**Three-deck rotary wafer switch for instrument panels**

**Who needs it, and why**
- Builders of bench instruments and radio gear need one knob that changes over several circuits at once.
- They solder the wires by hand, so every terminal must stay within reach of an iron.

**Switching**
- Eight positions, 30° apart, with a firm stop at each end.
- Four separate circuits:
  - A: one common to three ways, positions 1 to 3.
  - B: one common to two ways. One closes in positions 1, 7 and 8, the other in 6 to 8.
  - C: one common to two ways, positions 1 and 2.
  - D: one common to eight ways. Its deck also serves a ten-position switch, so it carries ten.
- A circuit must not open between two neighbouring wired positions.
- 28 V DC; carries 2 A, breaks 0.5 A. Contact resistance up to 10 mΩ.
- Proof voltage 500 V; at least 0.5 mm of air from live parts to frame and shaft.

**Feel and strength**
- 0.10 to 0.30 N·m to leave a position.
- Let go between positions, the knob should fall into one.
- End stops take 0.8 N·m.
- Shaft moves 0.5 mm at most along its axis.

**Fit**
- Panel 1.5 to 2.5 mm thick, with a 9.8 mm hole for a 3/8-32 bushing and a 3.5 mm anti-rotation hole at 13.5 mm radius.
- Standard 1/4 inch knob, on at least 6 mm of shaft.
- At most 55 mm deep behind the panel, inside a 45 mm circle, and 55 g.
- Indoor use. Seal the bushing's panel hole against splashes; no IP rating.

**Making**
- 20,000 a year.
- The maker is a switch and small-metalware shop. Its presses take metal only.

**Design reasoning**

## What the knob and the circuits ask

The stops set the strength. At a radius of about 10 mm, 0.8 N·m is some 80 N on a small piece of sheet, and the same torque has to reach the panel through the 3.5 mm hole: 0.8 N·m / 13.5 mm = 59 N.

The circuits need 15 ways and four commons. Circuit D's ten-way deck adds two spares, so there are 21 contacts. Twelve places at 30° fit round each deck. D takes eleven of them on the rear deck, A has the front deck, and B and C share the middle one, a face each.

## Choosing the layout

| Choice | Taken | Alternative, and why it loses |
|---|---|---|
| Frame | Open stack on two screws | Closed case: 1.5 mm walls in the 45 mm circle leave 42 mm inside. Flat lugs span 40 mm, so 1 mm remains for a soldered wire. |
| Detent | Ball pressed along the shaft | Contacts as catches: 4 clips × 2 jaws × 0.85 N × 7.7 mm gives 0.05 N·m even on 45° slopes, half the minimum. |
| | | Star wheel and side arm: gives the torque, but pushes the shaft sideways and leaves its end play loose. |
| Stops | Finger between two tabs | Finger against the screws' spacers: they stand 180° apart, and the travel is 210°. |
| Contact | Blade between two jaws | One-sided wiper: the rotor's 0.25 mm float would use up nearly all of a 0.27 mm spring travel. |

## A ball that also holds the shaft

The index plate has eight coined 110° cones on a 7.5 mm radius. Their edges come within 0.03 mm of each other, so the ball finds practically no flat to rest on. A 3.5 mm ball sits 0.96 mm deep in a cone. The drive plate, keyed to the shaft, carries it round in a 3.6 mm hole. The ball's centre stays within the plate's 1.2 mm thickness both in the seat and on the crest, so the hole pushes at its full width.

Behind it lies a 0.8 mm spring ring with a central tongue, staked to the shaft. It presses with an estimated 12 N in a seat and 28 N on a crest. The 35° ramp ends short of the crest, at about 23 N. That gives 23 N × tan 35° × 7.5 mm = 0.12 N·m; friction raises it to an estimated 0.13 to 0.18 N·m.

The spring's reaction pushes the shaft rearward, and a retaining ring on the bushing's nose takes it. A pull on the knob closes a 0.2 mm gap between drive plate and bushing tail.

## Stops and the way to the panel

Two 3 mm wide tabs are lanced from the index plate and stand 91° apart. The drive plate's finger is 38° wide and swings the long way round, 213° in all, or 1.5° past each end position. It reaches 10.5 mm: 0.9 mm over the tabs, and 0.6 mm inside the spacers.

The finger meets a tab's inner corner at 9.7 mm, so 0.8 N·m gives 82 N. Acting 1.8 mm from the sheet's middle, this twists the 3 × 1.2 mm root to about 130 MPa in shear. Case-hardening puts the strength at the surface, where that stress is.

From there the torque goes through screws and bushing to the lug plate, whose bent lug enters the panel. The lug is 3.2 × 0.8 mm, 3.3 mm corner to corner, and so enters the 3.5 mm hole.

## Contacts that make before they break

Each blade is a ring of 7.0 mm radius with a tab or sector out to 8.2 mm. Commons grip the ring at every angle. The other clips touch only between 7.5 and 7.95 mm, where just the tab or sector passes.

Neighbouring pads are 4.0 mm apart at their centres and 3.1 mm between near edges. A 3.6 mm tab therefore bridges them.

Each clip is one strip folded double at the lug's tip, which gives two jaws from one piece. The lower jaw works in a notch of the stator. The notch ends 1.75 mm from the eyelet hole, more than the laminate's 1.6 mm thickness, so that setting the eyelet does not crack the web. Beside the screw holes the web is only 1.34 mm; setting must be tried there before release, and the holes moved apart if it cracks.

Rotors float along the shaft's flats, and jaws and stator keep each in its plane. Errors in the stack do not load the contacts.

## Keeping current off the screws

On the front deck the nearest clip is 45° from a screw, so plain metal spacers do. Further back, clips sit 15° from the screws with 0.2 mm to the spacer, which must therefore insulate. Behind the rear deck a 0.8 mm sheet washer lifts the lock washer. Its gap to the nearest eyelet is 0.35 mm sideways and 0.5 mm lengthwise, or 0.6 mm; without the sheet washer it would be 0.35 mm.

## Materials and processes at 20,000 a year

| Pieces | Material | Process | What it asks of the shape |
|---|---|---|---|
| Shaft | Steel C45, zinc | Turned, flats milled, staked | Flats open to the rear end |
| Bushing | Steel C10C, zinc | Headed, thread rolled, bored, peened | Thread ends 0.8 mm before the flange |
| Lug, index and drive plates | Steel DC01, case-hardened, zinc | Stamped; seats coined | Webs of at least a thickness; bend radii |
| Detent spring | Spring steel, phosphated | Stamped from hard strip | Wide slot, round ends, shallow bends |
| Front stator, rotors | PBT-GF30 | Moulded | Straight pull; gate clear of running faces |
| Two rear stators | Phenolic laminate | Drilled and routed, as the presses take metal only | One thickness, round corners |
| Blades | Brass C260, silver | Stamped | Prongs must fit inside the ring's blank |
| Clips | Brass C260, silver | Stamped from plated strip, folded | Open fold; one strip length for all lug angles |
| Front spacers | Steel S235, zinc | Cut from tube | Matched lengths |
| Other spacers | Phenolic laminate | Cut from tube | Matched lengths |

Bought: ball, 9 × 1.8 mm O-ring, retaining ring, panel nut, toothed washer, 4-40 screws and nuts, lock and sheet washers, and eyelets.

## Order of assembly

1. Put both plates on the bushing's tail and peen it over.
2. Slide drive plate and spring onto the shaft and stake it.
3. Grease track and bore, lay in the ball, insert the shaft from behind and fit the retaining ring.
4. Build each deck: rotor into stator, blades on and prongs spread, clips slid in over the blade, eyelets set.
5. Pass the screws through both plates, turn all rotors to position 1, then stack spacers and decks on the screws.
6. Add sheet washers, lock washers and nuts; tighten evenly.
7. Fit O-ring, toothed washer and panel nut. Test torque and continuity in every position, and continuity between wired neighbours.

## Check against the brief

| Target | Verdict |
|---|---|
| Eight positions, 30° steps, four circuits | Met; travel 213° |
| No opening between wired neighbours | Met as drawn; 3.6 mm tab over a 3.1 mm gap. The notches leave the lower jaws' flared pads 0.13 mm a side, and two clips turned apart would use up about half of the 0.5 mm overlap, so a fixture should align them while the eyelets are set |
| 0.10 to 0.30 N·m | Estimated 0.13 to 0.18; to be tested |
| Falls into a position when let go | **Missed** near mid-step: by estimate it can stay put from 12° to 18° when greased, and over more when dry. Before release the band must be measured, and the buyer must accept it or have another kind of detent: a smaller ball narrows it only in proportion, at 3 mm from 6° to about 5°. The model still has the ball detent |
| Stops take 0.8 N·m | To be tested; the lug's bend is the most stressed place if friction under the nut carries nothing: 59 N, 3.3 mm from the sheet's middle, twists its 4.8 × 0.8 mm section to about 210 MPa |
| Axial movement 0.5 mm | Met; 0.2 mm |
| Terminals within reach of an iron | To be tested; circuit C's common leans out 45° to pass a spare lug of the rear deck |
| 2 A, 0.5 A break, 10 mΩ, 500 V | To be tested |
| Air gap 0.5 mm | Not shown; 0.52 mm at worst play leaves 0.02 mm for the tolerances of sheet washer and eyelet end. They must be added up, or a thicker sheet washer chosen |
| Panel 1.5 to 2.5 mm | Met; panel, washer and nut take up to 5.7 of 6.35 mm, and the 9.5 mm thread enters the 9.8 mm hole |
| Shaft for the knob, 6 mm | Met; 6.8 mm |
| Depth 55 mm, circle 45 mm | Met; 47.4 mm and 40 mm |
| Mass 55 g | Met; the pieces add up to 48 g |
| Bushing hole sealed | To be tested; the O-ring is squeezed 22 %, but the shaft's bore has only grease |

Weak spots:
- The shaft's bore has only grease, because a seal's drag would widen the band where the detent balances. This stays open: if splashes get through, it needs a seal all the same. The lug's panel hole is open.
- The commons' upper jaws are sprung 0.42 mm from their free shape, against 0.29 mm on the other clips. With less they would press too lightly; whether they keep their force over time is still to be measured.
- The screws run 9.8 mm past their nuts and set the depth.
- The detent spring is highly stressed, an estimated 1,000 MPa on a crest, and needs a life test before release; if it breaks, its shape or lift must change.

To the buyer: friction leaves some band with any ball, here an estimated 6° of each 30° step when greased. Would you accept a knob that can still be balanced close to mid-step, where it joins two neighbouring ways?

design.py (build123d, millimetres) builds the pieces and their assembly, and ends with product, the parts list, where each made piece names the folder of its shop programs. Its other words: bodies: what moves as one, the first standing still; joins: how the copies of a body hold; joints: a tree, each at 0 in the pose drawn; holds_by: the pair that keeps a setting, or hand, or load; stops: copies that meet at the end of a range; followers: pushed along until they touch; springs: their two ends; order: each copy with the way it comes from, and how far; show: about six seconds of the product at work; stands: false if it is held, hung or bolted down; mounted: what a wall, door or bench holds; limbs: a latch, tab or flap that bends as part of its piece; yearly: how many are made in a year; spec: the ratings, loads, sizes and flows of such a product.

FILE: design.py
"""Three-deck rotary wafer switch: eight positions, 30 degrees apart.

The switch's own axes: z along the shaft, from the lug plate's front face to the rear; x toward the upper
screw; y toward the locating lug. Angles count from x, clockwise as seen from the knob.
"""
from collections import namedtuple
from math import asin, atan2, cos, degrees, radians, sin, tan

from build123d import *


# Frame
STRUT_R, STRUT_HOLE = 13.1, 3.0
PLATE_R, PLATE_HOLE = 16.2, 9.1
LUG_PLATE_T, LUG_PLATE_W, INDEX_T = 0.8, 25, 1.2
KEY_W, KEY_L, KEY_BEND = 3.2, 6.0, 0.6  # standard 3.2 mm locating lug at 13.5 mm radius, for a 3.5 mm panel hole
KEY_ROOT_W, KEY_ROOT_L = 4.8, 2.6
METAL_SPACER_D, SPACER_D, SPACER_BORE = 4.0, 4.5, 3.0
METAL_SPACER_L, SHORT_SPACER_L, LONG_SPACER_L = 8.9, 6.4, 8.0
INSULATOR_D, INSULATOR_T = 4.76, 0.8  # a sheet washer keeps lock washer and nut clear of the eyelets
SCREW_D, SCREW_PITCH, SCREW_L, HEAD_D, HEAD_H = 2.84, 0.635, 44.45, 5.0, 1.9  # 4-40 UNC x 1 3/4 inch
NUT_AF, NUT_H, LOCK_D, LOCK_T = 4.76, 1.6, 4.4, 0.86  # No. 4 small-pattern nut and high-collar lock washer

# Bushing and panel hardware
THREAD_D, THREAD_PITCH, THREAD_L = 9.525, 0.794, 6.35  # 3/8-32 UNEF panel bushing
STEM_D, BORE_D = 9.0, 6.38
FLANGE_D, FLANGE_H, NECK_D, NECK_H = 14.4, 2.9, 12.5, 0.4
RECESS_D, RECESS_H, CORD = 13.4, 1.4, 1.8  # the panel squeezes a 9 x 1.8 O-ring 22 % into this seat
PEEN_D, PEEN_H = 10.4, 0.4
SPLINES, SPLINE_R, SPLINE_D, LEAD_IN = 6, 4.4, 1.2, 0.2
PANEL_NUT_AF, PANEL_NUT_H, PANEL_NUT_Z = 12.7, 2.4, -7.4
STAR_D, STAR_T, STAR_TEETH = 17.4, 0.8, 10

# Shaft
SHAFT_D, FLATS, CHAMFER = 6.32, 4.75, 0.5  # for 1/4 inch knobs
SHAFT_FRONT = 19.3  # both lengths count from the shoulder of the flats
SHAFT_REAR = 30.7  # this end keeps the lathe's centre hole
GROOVE_D, GROOVE_W, CIRCLIP_D, CIRCLIP_T = 5.6, 0.76, 7.9, 0.64  # for a 1/4 inch crescent ring
STAKE_W, STAKE_H, STAKE_L = 2.4, 0.45, 0.7
KEY_PLAY, ROTOR_PLAY = 0.03, 0.05  # a side, on the flats

# Detent and stops
STEP, POSITIONS, OVERTRAVEL = 30, 8, 1.5
BALL_D, TRACK_R = 3.5, 7.5  # a small ball tips sharply over each crest; its full width lies in the drive plate
SEAT_D, BALL_HOLE = 1.6, 3.6
RAMP_D, RAMP_CONE = 3.85, 110  # coined cones that meet in a ridge, so that no flat lies between two positions
DRIVE_Z, DRIVE_T, DRIVE_R, FINGER_R, FINGER_ANGLE = 2.6, 1.2, 9.2, 10.5, 19
STOP_R, STOP_W, STOP_H, STOP_BEND = 9.6, 3.0, 3.9, 0.6
STOP_FLAT = STOP_H + 1.1  # a stop's length before it is bent up
SPRING_T, SPRING_R, SPRING_TILT = 0.8, 9.2, 1.5
TONGUE_X, TONGUE_R, SPRING_SLOT, SPRING_NECK, BALL_PAD_X = 0.6, 4.8, 2.7, 4.2, 6.8
SPRING_BEND, KNEE_X, HEEL_X = 3.2, -3.7, -5.3
SPRING_SET = 0.72  # how far the seated ball lifts the ring from its free shape, for 12 N (28 N on a crest)

# Stators and rotors
STATOR_R, EAR_R, BROWN_T, WHITE_T = 16.4, 3.8, 1.6, 2.9
STUB_W, STUB_H, STUB_L = 2.5, 1.8, 0.15  # what is left of the gate on the white stator's rim
EYELET_R, EYELET_D, EYELET_HOLE, EYELET_HEAD, EYELET_H = 13.5, 1.2, 1.3, 1.9, 0.3
STATOR_BORE_R, NOTCH_W = 5.7, 2.2
NOTCH_R = EYELET_R - 2 * EYELET_D  # a web wider than the laminate is thick, so that setting an eyelet does not crack it
ROTOR_R, FLOAT, RIM_R, RIM_W, RIM_T = 5.5, 0.25, 6.5, 1.6, 0.8
SLOT_R, SLOT_L, SLOT_W = 4.25, 1.4, 0.7
GATE_R, GATE_ANGLE = 5.0, 105  # a flat between two slots keeps the middle rotor's gate off its journal

# Blades
BLADE_T, BLADE_BORE_R, RING_R, TAB_R = 0.4, 5.1, 7.0, 8.2
TAB_W = 3.6  # the tab makes before it breaks, so that no pole opens between positions
PRONG_R, PRONG_W, PRONG_BEND, PRONG_ANGLE = 4.2, 1.2, 0.35, 60
PRONG_OFFSET = 0.85  # the front blade's two long prongs lie side by side in the flat

# Clips: places are radii of the switch, bends are radii of the strip's middle
CLIP_T, LEAF_GAP, CLIP_BEND = 0.2, 0.02, 0.3
FOLD_R, FOLD_ANGLE = 0.27, 184  # an open fold, so that the brass does not crack
LUG_R, LUG_L, LUG_W, EYE_L, EYE_W = 15.7, 4.0, 3.0, 2.3, 1.3
EYES_AT = 4.45, 4.25  # along the lower and the upper leaf, from the eyelet
BENT, RAISED, FLAT = 80, 45, 5  # angles of the solder lugs; the raised one leans out far enough to pass a wire
WAIST_W, JAW_W, JAW_NECK = 1.9, 1.6, 0.65
HUMP_R, CREST_R, HUMP_H = 11.9, 10.8, 1.4
SHORT, LONG = 7.5, 6.15  # where the pads begin: on the tab's path, or on the ring
SLIDE = {SHORT: 0.8, LONG: 1.4}  # how far a clip is pushed in over the blade's rim
DIP_L, DIP_H, DIP_CLEAR = 0.8, 0.45, 0.4  # the lower jaw dips far enough from its notch's end to slide in
PAD_L, PAD_LAND, PAD_W, WING_W, WING_H = 0.45, 0.13, 0.9, 0.45, 0.4
JOG_L, JOG_H, FLARE = 0.45, 0.35, 0.25  # behind its pad a jaw steps clear of the blade; a common's tips are flared
UPPER, LOWER = 1, -1
OPENING = {UPPER: 0.27, LOWER: 0.11}  # how far the blade parts the shut jaws; the lower one is the stiffer
PRELOAD = {SHORT: {UPPER: 0.02, LOWER: 0.01}, LONG: {UPPER: 0.15, LOWER: 0.08}}  # bent past shut, for about 0.85 N and 0.55 N

# Places along the shaft
PLATES_T = LUG_PLATE_T + INDEX_T
NOSE_Z, THREAD_END = -FLANGE_H - THREAD_L, -FLANGE_H - 0.8
RAMP = radians(90 - RAMP_CONE / 2)
SEAT_DEPTH = RAMP_D / 2 * tan(RAMP) - BALL_D / 2 * (1 / cos(RAMP) - 1)
BALL_Z = PLATES_T + BALL_D / 2 - SEAT_DEPTH
SPRING_Z = DRIVE_Z + DRIVE_T
GROOVE_Z = NOSE_Z - DRIVE_Z - CIRCLIP_T
WHITE_Z = PLATES_T + METAL_SPACER_L
MIDDLE_Z = WHITE_Z + WHITE_T + SHORT_SPACER_L
REAR_Z = MIDDLE_Z + BROWN_T + LONG_SPACER_L
LEAF_Z = {LOWER: CLIP_T / 2, UPPER: 1.5 * CLIP_T + LEAF_GAP}
LOCK_Z = REAR_Z + BROWN_T + INSULATOR_T
THIN_WEB, THICK_WEB = BROWN_T + FLOAT, WHITE_T + FLOAT + RIM_T

TRAVEL = STEP * (POSITIONS - 1)
STOP_CLEAR = FINGER_ANGLE + OVERTRAVEL + degrees(atan2(STOP_W / 2, STOP_R))
STOP_ANGLES = (-STOP_CLEAR, TRAVEL + STOP_CLEAR)
SPRING_SLOT_R = TONGUE_R + SPRING_SLOT / 2
# The spring's ring lies in a plane that touches the ball
RING_LIFT = BALL_Z - SPRING_Z + BALL_D / 2 / cos(radians(SPRING_TILT)) - TRACK_R * tan(radians(SPRING_TILT))
RING_PLANE = Plane(Pos(Z=RING_LIFT) * Rot(Y=-SPRING_TILT))

# The four faces that carry contacts; tab is the angle of the blade's tab in position 1
Bank = namedtuple("Bank", "z at_back thickness tab stator rotor blade")
FRONT = Bank(WHITE_Z, False, WHITE_T, 255, "White stator-1", "Front rotor-1", "Front blade-1")
MIDDLE = Bank(MIDDLE_Z, False, BROWN_T, 75, "Brown stator-1", "Middle rotor-1", "Sector blade-1")
BACK = Bank(MIDDLE_Z + BROWN_T, True, BROWN_T, 135, "Brown stator-1", "Middle rotor-1", "Wiper blade-1")
REAR = Bank(REAR_Z, False, BROWN_T, 75, "Brown stator-2", "Rear rotor-1", "Wiper blade-2")
BANKS = (FRONT, MIDDLE, BACK, REAR)

# Front: 1 pole, positions 1 to 3. Middle: a shorting sector, positions 1 and 6 to 8. Back: 1 pole, positions
# 1 and 2. Rear: 1 pole on a stock 10-way deck, whose last two clips lie beyond the stop and stay unwired.
CLIPS = {
    "Bent clip": [(bank, bank.tab + STEP * n) for bank, ways in ((FRONT, 3), (REAR, 10)) for n in range(ways)],
    "Bent common": [(FRONT, 225), (REAR, 45)],
    "Flat clip": [(MIDDLE, 45), (MIDDLE, 75), (BACK, 135), (BACK, 165)],
    "Flat common": [(MIDDLE, 15)],
    "Raised common": [(BACK, 345)],
}
CONTACTS = {f"{kind}-{n}": seat for kind, seats in CLIPS.items() for n, seat in enumerate(seats, 1)}

ROLL = 30
POSE = Plane((0, 0, STATOR_R), x_dir=(0, sin(radians(ROLL)), cos(radians(ROLL))), z_dir=(1, 0, 0)).location


def spoke(r, angle):
    return Vector(r, 0).rotate(Axis.Z, angle)


def off_axis(sketch):
    """A sketch's corners, without the seams of its circles."""
    return sketch.vertices().filter_by(lambda v: abs(v.Y) > 0.1)


def key_hole(play):
    with BuildSketch(mode=Mode.PRIVATE) as hole:
        Circle(SHAFT_D / 2 + play)
        Rectangle(FLATS + 2 * play, 2 * SHAFT_D, mode=Mode.INTERSECT)
    return hole.sketch


def frame_holes(middle):
    with BuildSketch(mode=Mode.PRIVATE) as holes:
        Circle(middle / 2)
        with PolarLocations(STRUT_R, 2):
            Circle(STRUT_HOLE / 2)
    return holes.sketch


def splines():
    """Notches round the index plate's hole: the bushing's tail swells into them, and cannot turn."""
    with BuildSketch(mode=Mode.PRIVATE) as notches:
        with PolarLocations(SPLINE_R, SPLINES, STEP / 2):
            Circle(SPLINE_D / 2)
    return notches.sketch


def make_shaft(staked=True):
    with BuildPart() as shaft:
        with BuildSketch(Plane.XY.offset(-SHAFT_FRONT)):
            Circle(SHAFT_D / 2)
        extrude(amount=SHAFT_FRONT + SHAFT_REAR)
        chamfer(shaft.edges().filter_by(GeomType.CIRCLE), CHAMFER)
        with BuildSketch(Plane.XY.offset(GROOVE_Z)):
            Circle(SHAFT_D)
            Circle(GROOVE_D / 2, mode=Mode.SUBTRACT)
        extrude(amount=GROOVE_W, mode=Mode.SUBTRACT)
        with BuildSketch():
            with PolarLocations(FLATS / 2, 2):
                Rectangle(SHAFT_D, SHAFT_D, align=(Align.MIN, Align.CENTER))
        extrude(amount=SHAFT_REAR, mode=Mode.SUBTRACT)
        if staked:  # a chisel ploughs a lug up from each flat, against the spring
            with BuildSketch(Plane.XY.offset(DRIVE_T + SPRING_T)):
                Rectangle(FLATS + 2 * STAKE_H, STAKE_W)
            extrude(amount=STAKE_L)
            with BuildSketch(Plane.XY.offset(DRIVE_T + SPRING_T + STAKE_L)):
                with PolarLocations(FLATS / 2, 2):
                    Rectangle(2 * STAKE_H, STAKE_W)
            extrude(amount=STAKE_L, mode=Mode.SUBTRACT)
    return shaft.part


def bushing_flange(peened):
    """The bushing's outside in (r, z), from the floor of the O-ring's seat to the tail."""
    stem, floor = STEM_D / 2, RECESS_H - FLANGE_H
    flange = [(stem, floor), (RECESS_D / 2, floor), (RECESS_D / 2, -FLANGE_H), (FLANGE_D / 2, -FLANGE_H),
              (FLANGE_D / 2, -NECK_H), (NECK_D / 2, -NECK_H), (NECK_D / 2, 0), (stem, 0)]
    if peened:
        return flange + [(stem, PLATES_T), (PEEN_D / 2, PLATES_T), (PEEN_D / 2, PLATES_T + PEEN_H)]
    return flange + [(stem, PLATES_T + PEEN_H * (PEEN_D**2 - BORE_D**2) / (STEM_D**2 - BORE_D**2))]


def make_bushing(peened=True):
    crest, flange = THREAD_D / 2, bushing_flange(peened)
    with BuildPart() as bushing:
        with BuildSketch(Plane.XZ):
            Polygon((BORE_D / 2, NOSE_Z), (crest - CHAMFER, NOSE_Z), (crest, NOSE_Z + CHAMFER), (crest, THREAD_END),
                    (STEM_D / 2, THREAD_END + 0.1), *flange, (BORE_D / 2, flange[-1][1]), align=None)
        revolve(axis=Axis.Z)
        if peened:  # the peening tool's pilot leaves a lead-in for the shaft
            chamfer(bushing.edges().group_by(Axis.Z)[-1].sort_by(SortBy.RADIUS)[0], LEAD_IN)
            with BuildSketch(Plane.XY.offset(LUG_PLATE_T)):
                add(splines())
            extrude(amount=INDEX_T)
    return bushing.part


def lug_plate_outline():
    with BuildSketch(mode=Mode.PRIVATE) as outline:
        Circle(PLATE_R)
        Rectangle(3 * PLATE_R, LUG_PLATE_W, mode=Mode.INTERSECT)
        fillet(off_axis(outline), 1)
    return outline.sketch


def key_outline():
    """The locating lug from the end of its bend: a shoulder, then the tongue that enters the panel."""
    with BuildSketch(mode=Mode.PRIVATE) as key:
        Rectangle(KEY_ROOT_W, KEY_ROOT_L - KEY_BEND, align=(Align.CENTER, Align.MIN))
        Rectangle(KEY_W, KEY_L - KEY_BEND, align=(Align.CENTER, Align.MIN))
        fillet(off_axis(key), 0.35)
    return key.sketch


def make_lug_plate():
    with BuildPart() as plate:
        with BuildSketch():
            add(lug_plate_outline())
            add(frame_holes(PLATE_HOLE), mode=Mode.SUBTRACT)
        extrude(amount=LUG_PLATE_T)
        with BuildSketch(Plane.XZ.offset(-LUG_PLATE_W / 2)):
            Rectangle(KEY_ROOT_W, LUG_PLATE_T, align=(Align.CENTER, Align.MIN))
        revolve(axis=Axis((0, LUG_PLATE_W / 2, -KEY_BEND), (-1, 0, 0)), revolution_arc=90)
        with BuildSketch(Plane((0, LUG_PLATE_W / 2 + KEY_BEND, -KEY_BEND), x_dir=(1, 0, 0), z_dir=(0, 1, 0))):
            add(key_outline())
        extrude(amount=LUG_PLATE_T)
    return plate.part


def make_index_plate():
    with BuildPart() as plate:
        with BuildSketch():
            Circle(PLATE_R)
            add(frame_holes(PLATE_HOLE), mode=Mode.SUBTRACT)
            add(splines(), mode=Mode.SUBTRACT)
            with Locations(*[Rot(Z=angle) * Pos(STOP_R - STOP_BEND, 0) for angle in STOP_ANGLES]):
                Rectangle(STOP_FLAT, STOP_W, align=(Align.MIN, Align.CENTER), mode=Mode.SUBTRACT)
        extrude(amount=INDEX_T)
        with Locations((0, 0, INDEX_T)), PolarLocations(TRACK_R, POSITIONS, 0, STEP * POSITIONS):
            CounterSinkHole(SEAT_D / 2, RAMP_D / 2, counter_sink_angle=RAMP_CONE)
        with BuildSketch(*[Plane.XZ.rotated((0, 0, angle)) for angle in STOP_ANGLES]):  # stops, lanced from those windows
            with BuildLine():
                root = JernArc((STOP_R - STOP_BEND, INDEX_T / 2), (1, 0), STOP_BEND + INDEX_T / 2, 90)
                Line(root @ 1, (STOP_R + INDEX_T / 2, INDEX_T + STOP_H))
            trace(line_width=INDEX_T)
        extrude(amount=STOP_W / 2, both=True)
    return plate.part


def make_drive_plate():
    with BuildPart() as plate:
        with BuildSketch() as outline:
            Polygon((0, 0), spoke(2 * FINGER_R, -FINGER_ANGLE), spoke(2 * FINGER_R, FINGER_ANGLE), align=None)
            Circle(FINGER_R, mode=Mode.INTERSECT)
            Circle(DRIVE_R)
            fillet(off_axis(outline), 0.3)
            add(key_hole(KEY_PLAY), mode=Mode.SUBTRACT)
            with Locations((TRACK_R, 0)):
                Circle(BALL_HOLE / 2, mode=Mode.SUBTRACT)
        extrude(amount=DRIVE_T)
    return plate.part


def spring_line():
    """The middle of the spring's tongue in (x, z), from its free end over knee and heel into the ring."""
    ring = [(x, RING_LIFT + x * tan(radians(SPRING_TILT)) + SPRING_T / 2 / cos(radians(SPRING_TILT))) for x in (HEEL_X, -SPRING_R)]
    with BuildLine(mode=Mode.PRIVATE) as line:
        FilletPolyline((TRACK_R, SPRING_T / 2), (KNEE_X, SPRING_T / 2), *ring, radius=SPRING_BEND + SPRING_T / 2)
    return line.line


def spring_plan():
    """A ring round a keyed tongue, widest at its root. The slot's round ends spread the stress; it narrows beside the ball."""
    end = 180 - degrees(asin((SPRING_NECK + SPRING_SLOT) / 2 / SPRING_SLOT_R))
    with BuildLine(mode=Mode.PRIVATE) as middle:
        CenterArc((TONGUE_X, 0), SPRING_SLOT_R, -end, 2 * end)
    with BuildSketch(mode=Mode.PRIVATE) as slot:
        SlotArc(middle.wire(), SPRING_SLOT)
        split(bisect_by=Plane.YZ.offset(BALL_PAD_X), keep=Keep.BOTTOM)
    with BuildSketch(mode=Mode.PRIVATE) as plan:
        Circle(SPRING_R)
        add([slot.sketch, key_hole(KEY_PLAY)], mode=Mode.SUBTRACT)
    return plan.sketch


def make_detent_spring():
    with BuildSketch() as inside:
        with Locations((TONGUE_X, 0)):
            Circle(SPRING_SLOT_R)
        Rectangle(TRACK_R, SPRING_NECK + SPRING_SLOT, align=(Align.MAX, Align.CENTER))
    with BuildPart() as tongue:
        with BuildSketch(Plane.XZ):
            trace(spring_line().edges(), line_width=SPRING_T)
        extrude(amount=SPRING_R, both=True)
        extrude(inside.sketch, amount=SPRING_R, both=True, mode=Mode.INTERSECT)
    with BuildPart() as spring:
        with BuildSketch(RING_PLANE):
            Circle(2 * SPRING_R)
        extrude(amount=SPRING_T)
        extrude(inside.sketch, amount=SPRING_R, both=True, mode=Mode.SUBTRACT)
        add(tongue.part)
        extrude(spring_plan(), amount=SPRING_R, both=True, mode=Mode.INTERSECT)
    return spring.part


def make_stator(thickness, ears):
    """Twelve eyelet holes, each with a notch in the bore for a lower jaw."""
    with BuildPart() as stator:
        with BuildSketch() as outline:
            Circle(STATOR_R)
            if ears:
                with PolarLocations(STRUT_R, 2):
                    Circle(EAR_R)
                fillet(off_axis(outline), 2)
            add(frame_holes(2 * STATOR_BORE_R), mode=Mode.SUBTRACT)
            with PolarLocations(NOTCH_R, 360 // STEP, STEP / 2):
                SlotOverall(NOTCH_R - STATOR_BORE_R / 2, NOTCH_W, align=(Align.MAX, Align.CENTER), mode=Mode.SUBTRACT)
            with PolarLocations(EYELET_R, 360 // STEP, STEP / 2):
                Circle(EYELET_HOLE / 2, mode=Mode.SUBTRACT)
        extrude(amount=thickness)
    return stator.part


def make_brown_stator():
    return make_stator(BROWN_T, ears=True)


def make_white_stator():
    with BuildPart() as stator:
        add(make_stator(WHITE_T, ears=False))
        with Locations((0, STATOR_R, WHITE_T)):
            Box(STUB_W, 2 * STUB_L, STUB_H, align=(Align.CENTER, Align.CENTER, Align.MAX))
    return stator.part


def make_rotor(bank, web, slots, rim=True, offset=0):
    """A hub that runs in the stator's bore; where there is no second blade, a rim keeps it captive."""
    with BuildPart() as rotor:
        with BuildSketch():
            Circle(ROTOR_R)
            add(key_hole(ROTOR_PLAY), mode=Mode.SUBTRACT)
            with PolarLocations(SLOT_R, slots, bank.tab - PRONG_ANGLE), Locations((0, -offset)):
                Rectangle(SLOT_W, SLOT_L, mode=Mode.SUBTRACT)
        extrude(amount=web)
        if rim:
            with BuildSketch(Plane.XY.offset(bank.thickness + FLOAT)):
                Circle(RIM_R)
                Circle(RIM_R - RIM_W, mode=Mode.SUBTRACT)
            extrude(amount=RIM_T)
        else:
            split(bisect_by=Plane(spoke(GATE_R, GATE_ANGLE), z_dir=spoke(1, GATE_ANGLE)), keep=Keep.BOTTOM)
    return rotor.part


def make_front_rotor():
    return make_rotor(FRONT, THICK_WEB, 2, offset=PRONG_OFFSET)


def make_middle_rotor():
    return make_rotor(MIDDLE, THIN_WEB, 6, rim=False)


def make_rear_rotor():
    return make_rotor(REAR, THIN_WEB, 3)


def blade_ring(sector):
    """A ring with a tab along x; a sector draws the tab out over half a turn."""
    with BuildSketch(mode=Mode.PRIVATE) as ring:
        with Locations((TAB_R, TAB_W / 2)):
            Rectangle(*((2 * TAB_R, 2 * TAB_R) if sector else (TAB_R, TAB_W)), align=Align.MAX)
        Circle(TAB_R, mode=Mode.INTERSECT)
        Circle(RING_R)
        fillet(off_axis(ring), 0.3)
        Circle(BLADE_BORE_R, mode=Mode.SUBTRACT)
    return ring.sketch


def prong_tip(spread):
    """A prong's forked end in (across, beyond the rotor): as stamped, or spread over the slot's ends."""
    half = [(0.95, 0), (1.2, 0.6), (0.9, 0.75), (0, 0.2)] if spread else [(PRONG_W / 2, 0), (PRONG_W / 2, 1.2), (0.3, 1.2), (0, 0.6)]
    return half + [(-y, z) for y, z in reversed(half[:-1])]

def make_blade(web, prongs, spread, sector=False, offset=0):
    with BuildPart() as prong:
        with BuildSketch(Plane.XZ.offset(-offset)):
            with BuildLine():
                FilletPolyline((ROTOR_R, BLADE_T / 2), (PRONG_R, BLADE_T / 2), (PRONG_R, -web), radius=PRONG_BEND + BLADE_T / 2)
            trace(line_width=BLADE_T)
        extrude(amount=PRONG_W / 2, both=True)
        with BuildSketch(Plane.YZ.offset(PRONG_R)):
            Polygon(*[(offset + y, -web - z) for y, z in prong_tip(spread)], align=None)
        extrude(amount=BLADE_T / 2, both=True)
    with BuildPart() as blade:
        extrude(blade_ring(sector), amount=BLADE_T)
        with PolarLocations(0, prongs, PRONG_ANGLE):
            add(prong.part)
    return blade.part

def make_front_blade(spread=True):
    return make_blade(THICK_WEB, 2, spread, offset=PRONG_OFFSET)


def make_sector_blade(spread=True):
    return make_blade(THIN_WEB, 3, spread, sector=True)


def make_wiper_blade(spread=True):
    return make_blade(THIN_WEB, 3, spread)


def pad_height(reach, side):
    """The middle of a jaw's pad: short jaws are drawn shut, long ones as they sit on the ring."""
    on_blade = FLOAT / 2 + BLADE_T / 2 + side * (BLADE_T + CLIP_T) / 2
    return on_blade - side * OPENING[side] if reach == SHORT else on_blade


def jaw_line(reach, side):
    """The middle of a jaw's strip in (r, z), from its tip to the eyelet."""
    pad, leaf, toe, heel = pad_height(reach, side), LEAF_Z[side], reach - PAD_LAND, reach + PAD_L + PAD_LAND
    tip = [(toe - FLARE, pad + side * FLARE), (toe, pad)] if reach == LONG else [(reach, pad)]
    dip = NOTCH_R - DIP_CLEAR - SLIDE[reach]
    root = [(CREST_R, HUMP_H), (HUMP_R, leaf)] if side == UPPER else [(dip - DIP_L, -DIP_H), (dip, leaf)]
    with BuildLine(mode=Mode.PRIVATE) as line:
        FilletPolyline(*tip, (heel, pad), (heel + JOG_L, pad + side * JOG_H), *root, (EYELET_R, leaf), radius=CLIP_BEND)
    return line.wire()


def folded_line(lug, length):
    """The middle of a lug's strip in (r, z): from the eyelet out to the fold, and back."""
    low, high = LEAF_Z[LOWER], LEAF_Z[UPPER]
    tip = Vector(LUG_R, low) + spoke(length, lug)
    with BuildLine(mode=Mode.PRIVATE) as line:
        FilletPolyline((EYELET_R, low), (LUG_R, low), tip, radius=CLIP_BEND)
        fold = JernArc(tip, spoke(1, lug), FOLD_R, FOLD_ANGLE)
        knee = fold @ 1 + (fold % 1) * ((high - (fold @ 1).Y) / (fold % 1).Y)
        FilletPolyline(fold @ 1, knee, (EYELET_R, high), radius=CLIP_BEND)
    return line.wire()


def lug_line(lug):
    """Lugs of every angle take the same length of strip, so one die serves them all."""
    return folded_line(lug, LUG_L + (folded_line(RAISED, LUG_L).length - folded_line(lug, LUG_L).length) / 2)


def wing_line(reach, side):
    """The middle of the strip across a pad, in (y, z): its wings lead the blade in."""
    z, edge = pad_height(reach, side), PAD_W / 2 + WING_W
    with BuildLine(mode=Mode.PRIVATE) as line:
        FilletPolyline((-edge, z + side * WING_H), (-PAD_W / 2, z), (PAD_W / 2, z), (edge, z + side * WING_H), radius=CLIP_BEND)
    return line.line


def clip_widths(reach):
    """A clip's half width along its radius: neck, jaw, a waist that clears the spacers, lug."""
    return [(reach + PAD_L + 0.8, JAW_NECK / 2), (reach + PAD_L + 1.7, JAW_W / 2), (HUMP_R, JAW_W / 2),
            (HUMP_R + 0.5, WAIST_W / 2), (EYELET_R + 0.4, WAIST_W / 2), (EYELET_R + 1, LUG_W / 2)]


def make_clip(reach, lug):
    half, line = [(ROTOR_R, JAW_NECK / 2), *clip_widths(reach), (LUG_R + 2 * LUG_L, LUG_W / 2)], lug_line(lug)
    with BuildPart() as clip:
        with BuildSketch(Plane.XZ):
            trace(jaw_line(reach, LOWER).edges() + line.edges() + jaw_line(reach, UPPER).edges(), line_width=CLIP_T)
        extrude(amount=LUG_W / 2, both=True)
        with BuildSketch():
            Polygon(*[(r, -y) for r, y in half], *reversed(half), align=None)
            with Locations((EYELET_R, 0)):
                Circle(EYELET_HOLE / 2, mode=Mode.SUBTRACT)
        extrude(amount=2 * LUG_L, both=True, mode=Mode.INTERSECT)
        for u in (EYES_AT[0] / line.length, 1 - EYES_AT[1] / line.length):
            with BuildSketch(Plane.XZ * Plane(line @ u, x_dir=line % u, z_dir=(line % u).cross(Vector(Z=1))).location):
                RectangleRounded(EYE_L, EYE_W, 0.4)
            extrude(amount=CLIP_T / 2 + LEAF_GAP, both=True, mode=Mode.SUBTRACT)
        with BuildSketch(Plane.YZ.offset(reach)):
            for side in (UPPER, LOWER):
                trace(wing_line(reach, side).edges(), line_width=CLIP_T)
        extrude(amount=PAD_L)
    return clip.part


def make_tube(outside, length, bore=SPACER_BORE):
    with BuildPart() as tube:
        with BuildSketch():
            Circle(outside / 2)
            Circle(bore / 2, mode=Mode.SUBTRACT)
        extrude(amount=length)
    return tube.part


def make_eyelet(thickness):
    """As set: its head on the clip, its rolled end under the stator."""
    top = 2 * CLIP_T + LEAF_GAP
    with BuildPart() as eyelet:
        with BuildSketch(Plane.XY.offset(-thickness)):
            Circle(EYELET_D / 2)
        extrude(amount=thickness + top)
        with BuildSketch(Plane.XY.offset(top), Plane.XY.offset(-thickness - EYELET_H)):
            Circle(EYELET_HEAD / 2)
        extrude(amount=EYELET_H)
        Hole(EYELET_D / 2 - 0.15)
        rims = eyelet.edges().filter_by(GeomType.CIRCLE).group_by(Axis.Z)
        fillet(rims[0] + rims[-1], 0.22)
    return eyelet.part


def make_screw():
    shank = SCREW_D / 2
    with BuildPart() as screw:
        with BuildSketch(Plane.XZ):
            with BuildLine():
                Polyline((0, -HEAD_H), (0, SCREW_L), (shank - 0.3, SCREW_L), (shank, SCREW_L - 0.3), (shank, 0), (HEAD_D / 2, 0))
                TangentArc((0, -HEAD_H), (HEAD_D / 2, 0), tangent=(1, 0))
            make_face()
        revolve(axis=Axis.Z)
        with Locations((0, 0, -HEAD_H)):
            Box(HEAD_D, 0.8, 2.2, mode=Mode.SUBTRACT)  # slot
    return screw.part


def make_nut(flats, height, thread_d):
    rise = flats / 6 * tan(radians(30))
    with BuildPart() as nut:
        with BuildSketch(Plane.XZ):
            Polygon((thread_d / 2, 0), (flats / 2, 0), (flats * 2 / 3, rise), (flats * 2 / 3, height - rise),
                    (flats / 2, height), (thread_d / 2, height), align=None)
        revolve(axis=Axis.Z)
        with BuildSketch():
            RegularPolygon(flats / 2, 6, major_radius=False)
        extrude(amount=height, mode=Mode.INTERSECT)
    return nut.part


def make_split_ring(outside, thickness, bore, gap):
    with BuildPart() as ring:
        add(make_tube(outside, thickness, bore))
        Box(gap, outside, 2 * thickness, align=(Align.CENTER, Align.MAX, Align.CENTER), mode=Mode.SUBTRACT)
    return ring.part


def make_toothed_washer():
    with BuildPart() as washer:
        with BuildSketch():
            Circle(STAR_D / 2)
            Circle(THREAD_D / 2 + 0.15, mode=Mode.SUBTRACT)
            with PolarLocations(THREAD_D / 2, STAR_TEETH):
                Rectangle(3.6, 1.3, mode=Mode.SUBTRACT)
        extrude(amount=STAR_T)
    return washer.part


def make_o_ring(seat, cord):
    with BuildPart() as ring:
        Torus((seat + cord) / 2, cord / 2)
    return ring.part


def make_ball():
    with BuildPart() as ball:
        Sphere(BALL_D / 2)
    return ball.part


def at(z, x=0):
    return POSE * Pos(x, 0, z)


def struts(z):
    return [at(z, x) for x in (STRUT_R, -STRUT_R)]


def on(bank, angle):
    """A place on a stator's face, with z pointing away from the stator."""
    return at(bank.z) * Rot(Z=angle) * Rot(X=0 if bank.at_back else 180)


def blade_on(bank):
    return on(bank, bank.tab) * Pos(Z=FLOAT / 2)


def eyeleted(thickness):
    return [clip for clip, (bank, _) in CONTACTS.items() if bank.thickness == thickness]


if __name__ == "__main__":
    brown_stator, wiper_blade, screw = make_brown_stator(), make_wiper_blade(), make_screw()
    metal_spacer, insulator = make_tube(METAL_SPACER_D, METAL_SPACER_L), make_tube(INSULATOR_D, INSULATOR_T)
    short_spacer, long_spacer = make_tube(SPACER_D, SHORT_SPACER_L), make_tube(SPACER_D, LONG_SPACER_L)
    lock_washer, nut = make_split_ring(LOCK_D, LOCK_T, SPACER_BORE, 0.3), make_nut(NUT_AF, NUT_H, SCREW_D)
    bent_clip, bent_common, flat_clip = make_clip(SHORT, BENT), make_clip(LONG, BENT), make_clip(SHORT, FLAT)
    eyelet, long_eyelet = make_eyelet(BROWN_T), make_eyelet(WHITE_T)
    assembly = Compound(children=[
        at(0) * make_lug_plate(),  # Lug plate-1
        at(LUG_PLATE_T) * make_index_plate(),  # Index plate-1
        at(0) * make_bushing(),  # Bushing-1
        at(RECESS_H - FLANGE_H - CORD / 2) * make_o_ring(STEM_D, CORD),  # Panel O-ring-1
        at(PANEL_NUT_Z + PANEL_NUT_H) * make_toothed_washer(),  # Toothed washer-1
        at(PANEL_NUT_Z) * make_nut(PANEL_NUT_AF, PANEL_NUT_H, THREAD_D),  # Panel nut-1
        at(DRIVE_Z) * make_shaft(),  # Shaft-1
        at(NOSE_Z - CIRCLIP_T) * make_split_ring(CIRCLIP_D, CIRCLIP_T, GROOVE_D, 0.9 * GROOVE_D),  # Retaining ring-1
        at(DRIVE_Z) * make_drive_plate(),  # Drive plate-1
        at(SPRING_Z) * make_detent_spring(),  # Detent spring-1
        at(BALL_Z, TRACK_R) * make_ball(),  # Ball-1
        *[place * screw for place in struts(0)],  # Strut screw
        *[place * metal_spacer for place in struts(PLATES_T)],  # Metal spacer
        *[place * short_spacer for place in struts(WHITE_Z + WHITE_T)],  # Short spacer
        *[place * long_spacer for place in struts(MIDDLE_Z + BROWN_T)],  # Long spacer
        *[place * insulator for place in struts(REAR_Z + BROWN_T)],  # Insulating washer
        *[place * lock_washer for place in struts(LOCK_Z)],  # Lock washer
        *[place * nut for place in struts(LOCK_Z + LOCK_T)],  # Strut nut
        at(WHITE_Z) * make_white_stator(),  # White stator-1
        *[at(z) * brown_stator for z in (MIDDLE_Z, REAR_Z)],  # Brown stator
        at(WHITE_Z - FLOAT / 2) * make_front_rotor(),  # Front rotor-1
        at(MIDDLE_Z - FLOAT / 2) * make_middle_rotor(),  # Middle rotor-1
        at(REAR_Z - FLOAT / 2) * make_rear_rotor(),  # Rear rotor-1
        blade_on(FRONT) * make_front_blade(),  # Front blade-1
        blade_on(MIDDLE) * make_sector_blade(),  # Sector blade-1
        *[blade_on(bank) * wiper_blade for bank in (BACK, REAR)],  # Wiper blade
        *[on(*seat) * bent_clip for seat in CLIPS["Bent clip"]],  # Bent clip
        *[on(*seat) * bent_common for seat in CLIPS["Bent common"]],  # Bent common
        *[on(*seat) * flat_clip for seat in CLIPS["Flat clip"]],  # Flat clip
        on(*CONTACTS["Flat common-1"]) * make_clip(LONG, FLAT),  # Flat common-1
        on(*CONTACTS["Raised common-1"]) * make_clip(LONG, RAISED),  # Raised common-1
        *[on(*CONTACTS[clip]) * Pos(EYELET_R, 0) * eyelet for clip in eyeleted(BROWN_T)],  # Eyelet
        *[on(*CONTACTS[clip]) * Pos(EYELET_R, 0) * long_eyelet for clip in eyeleted(WHITE_T)],  # Long eyelet
    ])


def made(names, material, finish, **words):
    return {name: {"folder": name.lower().replace(" ", "_"), "material": material, "finish": finish, **words} for name in names}


def bought(name, material, finish, **words):
    return {"bought": name, "material": material, "finish": finish, **words}


def thread(male, d, pitch, start, end):
    return [{"male": male, "d": d, "pitch": pitch, "from": [0, 0, start], "to": [0, 0, end]}]


def pair(name):
    return [f"{name}-1", f"{name}-2"]


def put(copies, way, travel):
    return {"put": copies, "from": way, "travel": travel}


def jaw(clip, side):
    """A short clip's jaw, which the tab springs open: the upper bends from the eyelet's head, the lower from its notch's end."""
    root, place = EYELET_R - EYELET_HEAD / 2 if side == UPPER else NOTCH_R, on(*CONTACTS[clip])
    low, high = sorted(((pad_height(SHORT, UPPER) + pad_height(SHORT, LOWER)) / 2, side * 2 * HUMP_H))
    return {"name": f"{clip} {'upper' if side == UPPER else 'lower'} jaw", "of": clip, "box": [[LONG, -LUG_W, low], [min(root, HUMP_R) - 0.3, LUG_W, high]],
            "at": (place * Pos(root, 0, LEAF_Z[side])).position, "axis": Plane(place).y_dir * side,
            "range": [0, degrees(OPENING[side] / (root - SHORT - PAD_L))]}


def deck(name, *banks):
    """Rotor into the stator, blades onto the rotor, each clip down and in over the blade's rim, then its eyelet."""
    steps = [{"put": [banks[0].stator]}, put([banks[0].rotor], FROM_REAR, 8)]
    steps += [put([bank.blade], FROM_REAR if bank.at_back else FROM_FRONT, 10) for bank in banks]
    for clip, (bank, angle) in CONTACTS.items():
        if bank in banks:
            seat = Plane(on(bank, angle))  # a common's flared tips ride over the ring; for a short clip the tab is turned aside
            slide = SLIDE[LONG if "common" in clip else SHORT]
            steps += [{"put": [clip], "path": [seat.x_dir * slide, seat.z_dir * 10]}, put([EYELETS[clip]], seat.z_dir, 10)]
    return {"group": name, "steps": steps}


FROM_FRONT, FROM_REAR = (-1, 0, 0), (1, 0, 0)
ENDS = [-OVERTRAVEL, TRAVEL + OVERTRAVEL]
EYELETS = {clip: f"{kind}-{n}" for kind, t in (("Eyelet", BROWN_T), ("Long eyelet", WHITE_T)) for n, clip in enumerate(eyeleted(t), 1)}
JAWS = [jaw(clip, side) for clip in CONTACTS if "common" not in clip for side in (UPPER, LOWER)]
PALE_ZINC, GOLD_ZINC = "#cbc8b6 zinc steel", "#c4bd96 zinc steel"

product = {
    "name": "Three-deck rotary wafer switch",
    "yearly": 20000,
    "pieces": {
        **made(["Shaft"], "steel C45", PALE_ZINC, set=True),
        **made(["Bushing"], "cold-heading steel C10C", GOLD_ZINC, set=True, threads=thread(True, THREAD_D, THREAD_PITCH, NOSE_Z, THREAD_END)),
        **made(["Lug plate", "Index plate", "Drive plate"], "steel DC01", GOLD_ZINC),  # case-hardened for lug, stops and track
        **made(["Detent spring"], "spring steel", "#6f6c70 steel", flexible=True),
        **made(["Metal spacer"], "mild steel S235", GOLD_ZINC),
        **made(["Short spacer", "Long spacer"], "phenolic laminate", "#9a8f42 plastic"),
        **made(["Brown stator"], "phenolic laminate", "#9c5218 plastic"),
        **made(["White stator", "Front rotor", "Middle rotor", "Rear rotor"], "PBT-GF30 V0", "#d3ccc2 plastic"),
        **made(["Front blade", "Sector blade", "Wiper blade"], "brass C260", "silver", set=True),
        **made(CLIPS, "brass C260", "silver", flexible=True),  # spring-temper strip, plated before it is stamped
        "Ball": {"bought": f"BALL {BALL_D}"},
        "Panel O-ring": bought("ORING 9x1.8", "rubber NBR", "black rubber"),
        "Retaining ring": bought("crescent retaining ring for a 1/4 inch shaft", "spring steel", "steel", flexible=True),
        "Panel nut": bought("panel nut 3/8-32 UNEF, 1/2 inch across flats", "steel", GOLD_ZINC,
                            threads=thread(False, THREAD_D, THREAD_PITCH, 0, PANEL_NUT_H)),
        "Toothed washer": bought("internal-tooth lock washer 3/8 inch", "spring steel", GOLD_ZINC),
        "Strut screw": bought("slotted round-head machine screw 4-40 UNC x 1 3/4 inch", "steel", PALE_ZINC,
                              threads=thread(True, SCREW_D, SCREW_PITCH, 0, SCREW_L)),
        "Strut nut": bought("small-pattern hexagon nut 4-40 UNC", "steel", "zinc steel", threads=thread(False, SCREW_D, SCREW_PITCH, 0, NUT_H)),
        "Insulating washer": bought("flat washer No. 4, 3/16 x 1/32 inch, punched from phenolic sheet", "phenolic laminate", "#9c5218 plastic"),
        "Lock washer": bought("high-collar split lock washer No. 4", "spring steel", PALE_ZINC),
        "Eyelet": bought("tubular rivet 1.2 x 3, silver-plated brass", "brass", "silver", set=True),
        "Long eyelet": bought("tubular rivet 1.2 x 4.5, silver-plated brass", "brass", "silver", set=True),
    },
    "bodies": {
        "frame": ["Index plate-1"],
        # the rotors turn with the shaft but float along its flats, each centred by its clips
        "shaft": ["Shaft-1", "Retaining ring-1", "Drive plate-1", "Detent spring-1", FRONT.rotor, MIDDLE.rotor,
                  REAR.rotor, *[bank.blade for bank in BANKS]],
        "ball": ["Ball-1"],
    },
    "joins": [
        ["Bushing-1", "Index plate-1", "stake"],  # with the lug plate between
        ["Shaft-1", "Detent spring-1", "stake"],  # with the drive plate between
        ["Retaining ring-1", "Shaft-1", "snap"],
        *[[bank.blade, bank.rotor, "stake"] for bank in BANKS],  # the forked prongs are spread, not upset
        # the eyelets are rolled over, not upset
        *[[EYELETS[clip], other, "stake"] for clip, (bank, _) in CONTACTS.items() for other in (clip, bank.stator)],
    ],
    "joints": [
        {"name": "select", "type": "hinge", "on": "frame", "moves": "shaft", "at": at(0).position, "axis": FROM_REAR,
         "range": ENDS, "holds_by": ["Ball-1", "Index plate-1"]},
        # the ball also rolls as it rises
        {"name": "detent", "type": "slide", "on": "shaft", "moves": "ball", "at": at(BALL_Z, TRACK_R).position, "axis": FROM_REAR,
         "range": [0, SEAT_DEPTH + 0.05]},
    ],
    "stops": [{"joint": "select", "at": end, "between": ["Drive plate-1", "Index plate-1"]} for end in ENDS],
    "limbs": JAWS,  # a jaw bends all along, not at one root; the commons' jaws stay sprung open on the ring
    "followers": [{"joint": "detent", "between": ["Ball-1", "Index plate-1"], "toward": -1},
                  *[{"joint": limb["name"], "between": [limb["of"], CONTACTS[limb["of"]][0].blade], "toward": -1} for limb in JAWS]],
    "springs": [{"copy": "Detent spring-1", "from": ["shaft", at(SPRING_Z, HEEL_X).position],
                 "to": ["ball", at(BALL_Z + BALL_D / 2, TRACK_R).position]}],
    "order": [
        {"put": ["Index plate-1"]},
        put(["Lug plate-1"], FROM_FRONT, 10),
        put(["Bushing-1"], FROM_FRONT, 15),
        {"group": "spindle", "steps": [{"put": ["Drive plate-1"]}, put(["Detent spring-1"], FROM_REAR, 5), put(["Shaft-1"], FROM_FRONT, 40)]},
        put(["Ball-1"], FROM_REAR, 10),  # track and bore are greased first
        put(["@spindle"], FROM_REAR, 30),
        put(["Retaining ring-1"], Plane(POSE).y_dir, 12),
        put(pair("Strut screw"), FROM_FRONT, 50),
        put(pair("Metal spacer"), FROM_REAR, 50),
        deck("front deck", FRONT),  # every blade gets a film of contact lubricant
        put(["@front deck"], FROM_REAR, 45),
        put(pair("Short spacer"), FROM_REAR, 40),
        deck("middle deck", MIDDLE, BACK),
        put(["@middle deck"], FROM_REAR, 35),
        put(pair("Long spacer"), FROM_REAR, 30),
        deck("rear deck", REAR),
        put(["@rear deck"], FROM_REAR, 25),
        *[put(pair(name), FROM_REAR, 20) for name in ("Insulating washer", "Lock washer", "Strut nut")],  # nuts to 0.1 N m
        *[put([copy], FROM_FRONT, 20) for copy in ("Panel O-ring-1", "Toothed washer-1", "Panel nut-1")],
    ],
    "show": [*[{"move": {"select": STEP * n}, "seconds": 0.6} for n in range(1, POSITIONS)], {"move": {"select": 0}, "seconds": 1.8}],
    "spec": {"size": [61, None, None], "grams": 48, "volts": 28, "mates": [["Bushing-1", "3/8-32"]],
             "loads": [{"joint": "select", "newton_metres": 0.8}]},
    "stands": False,
    "mounted": ["Bushing-1"],  # the panel nut clamps it, and the panel also holds the lug against turning
}
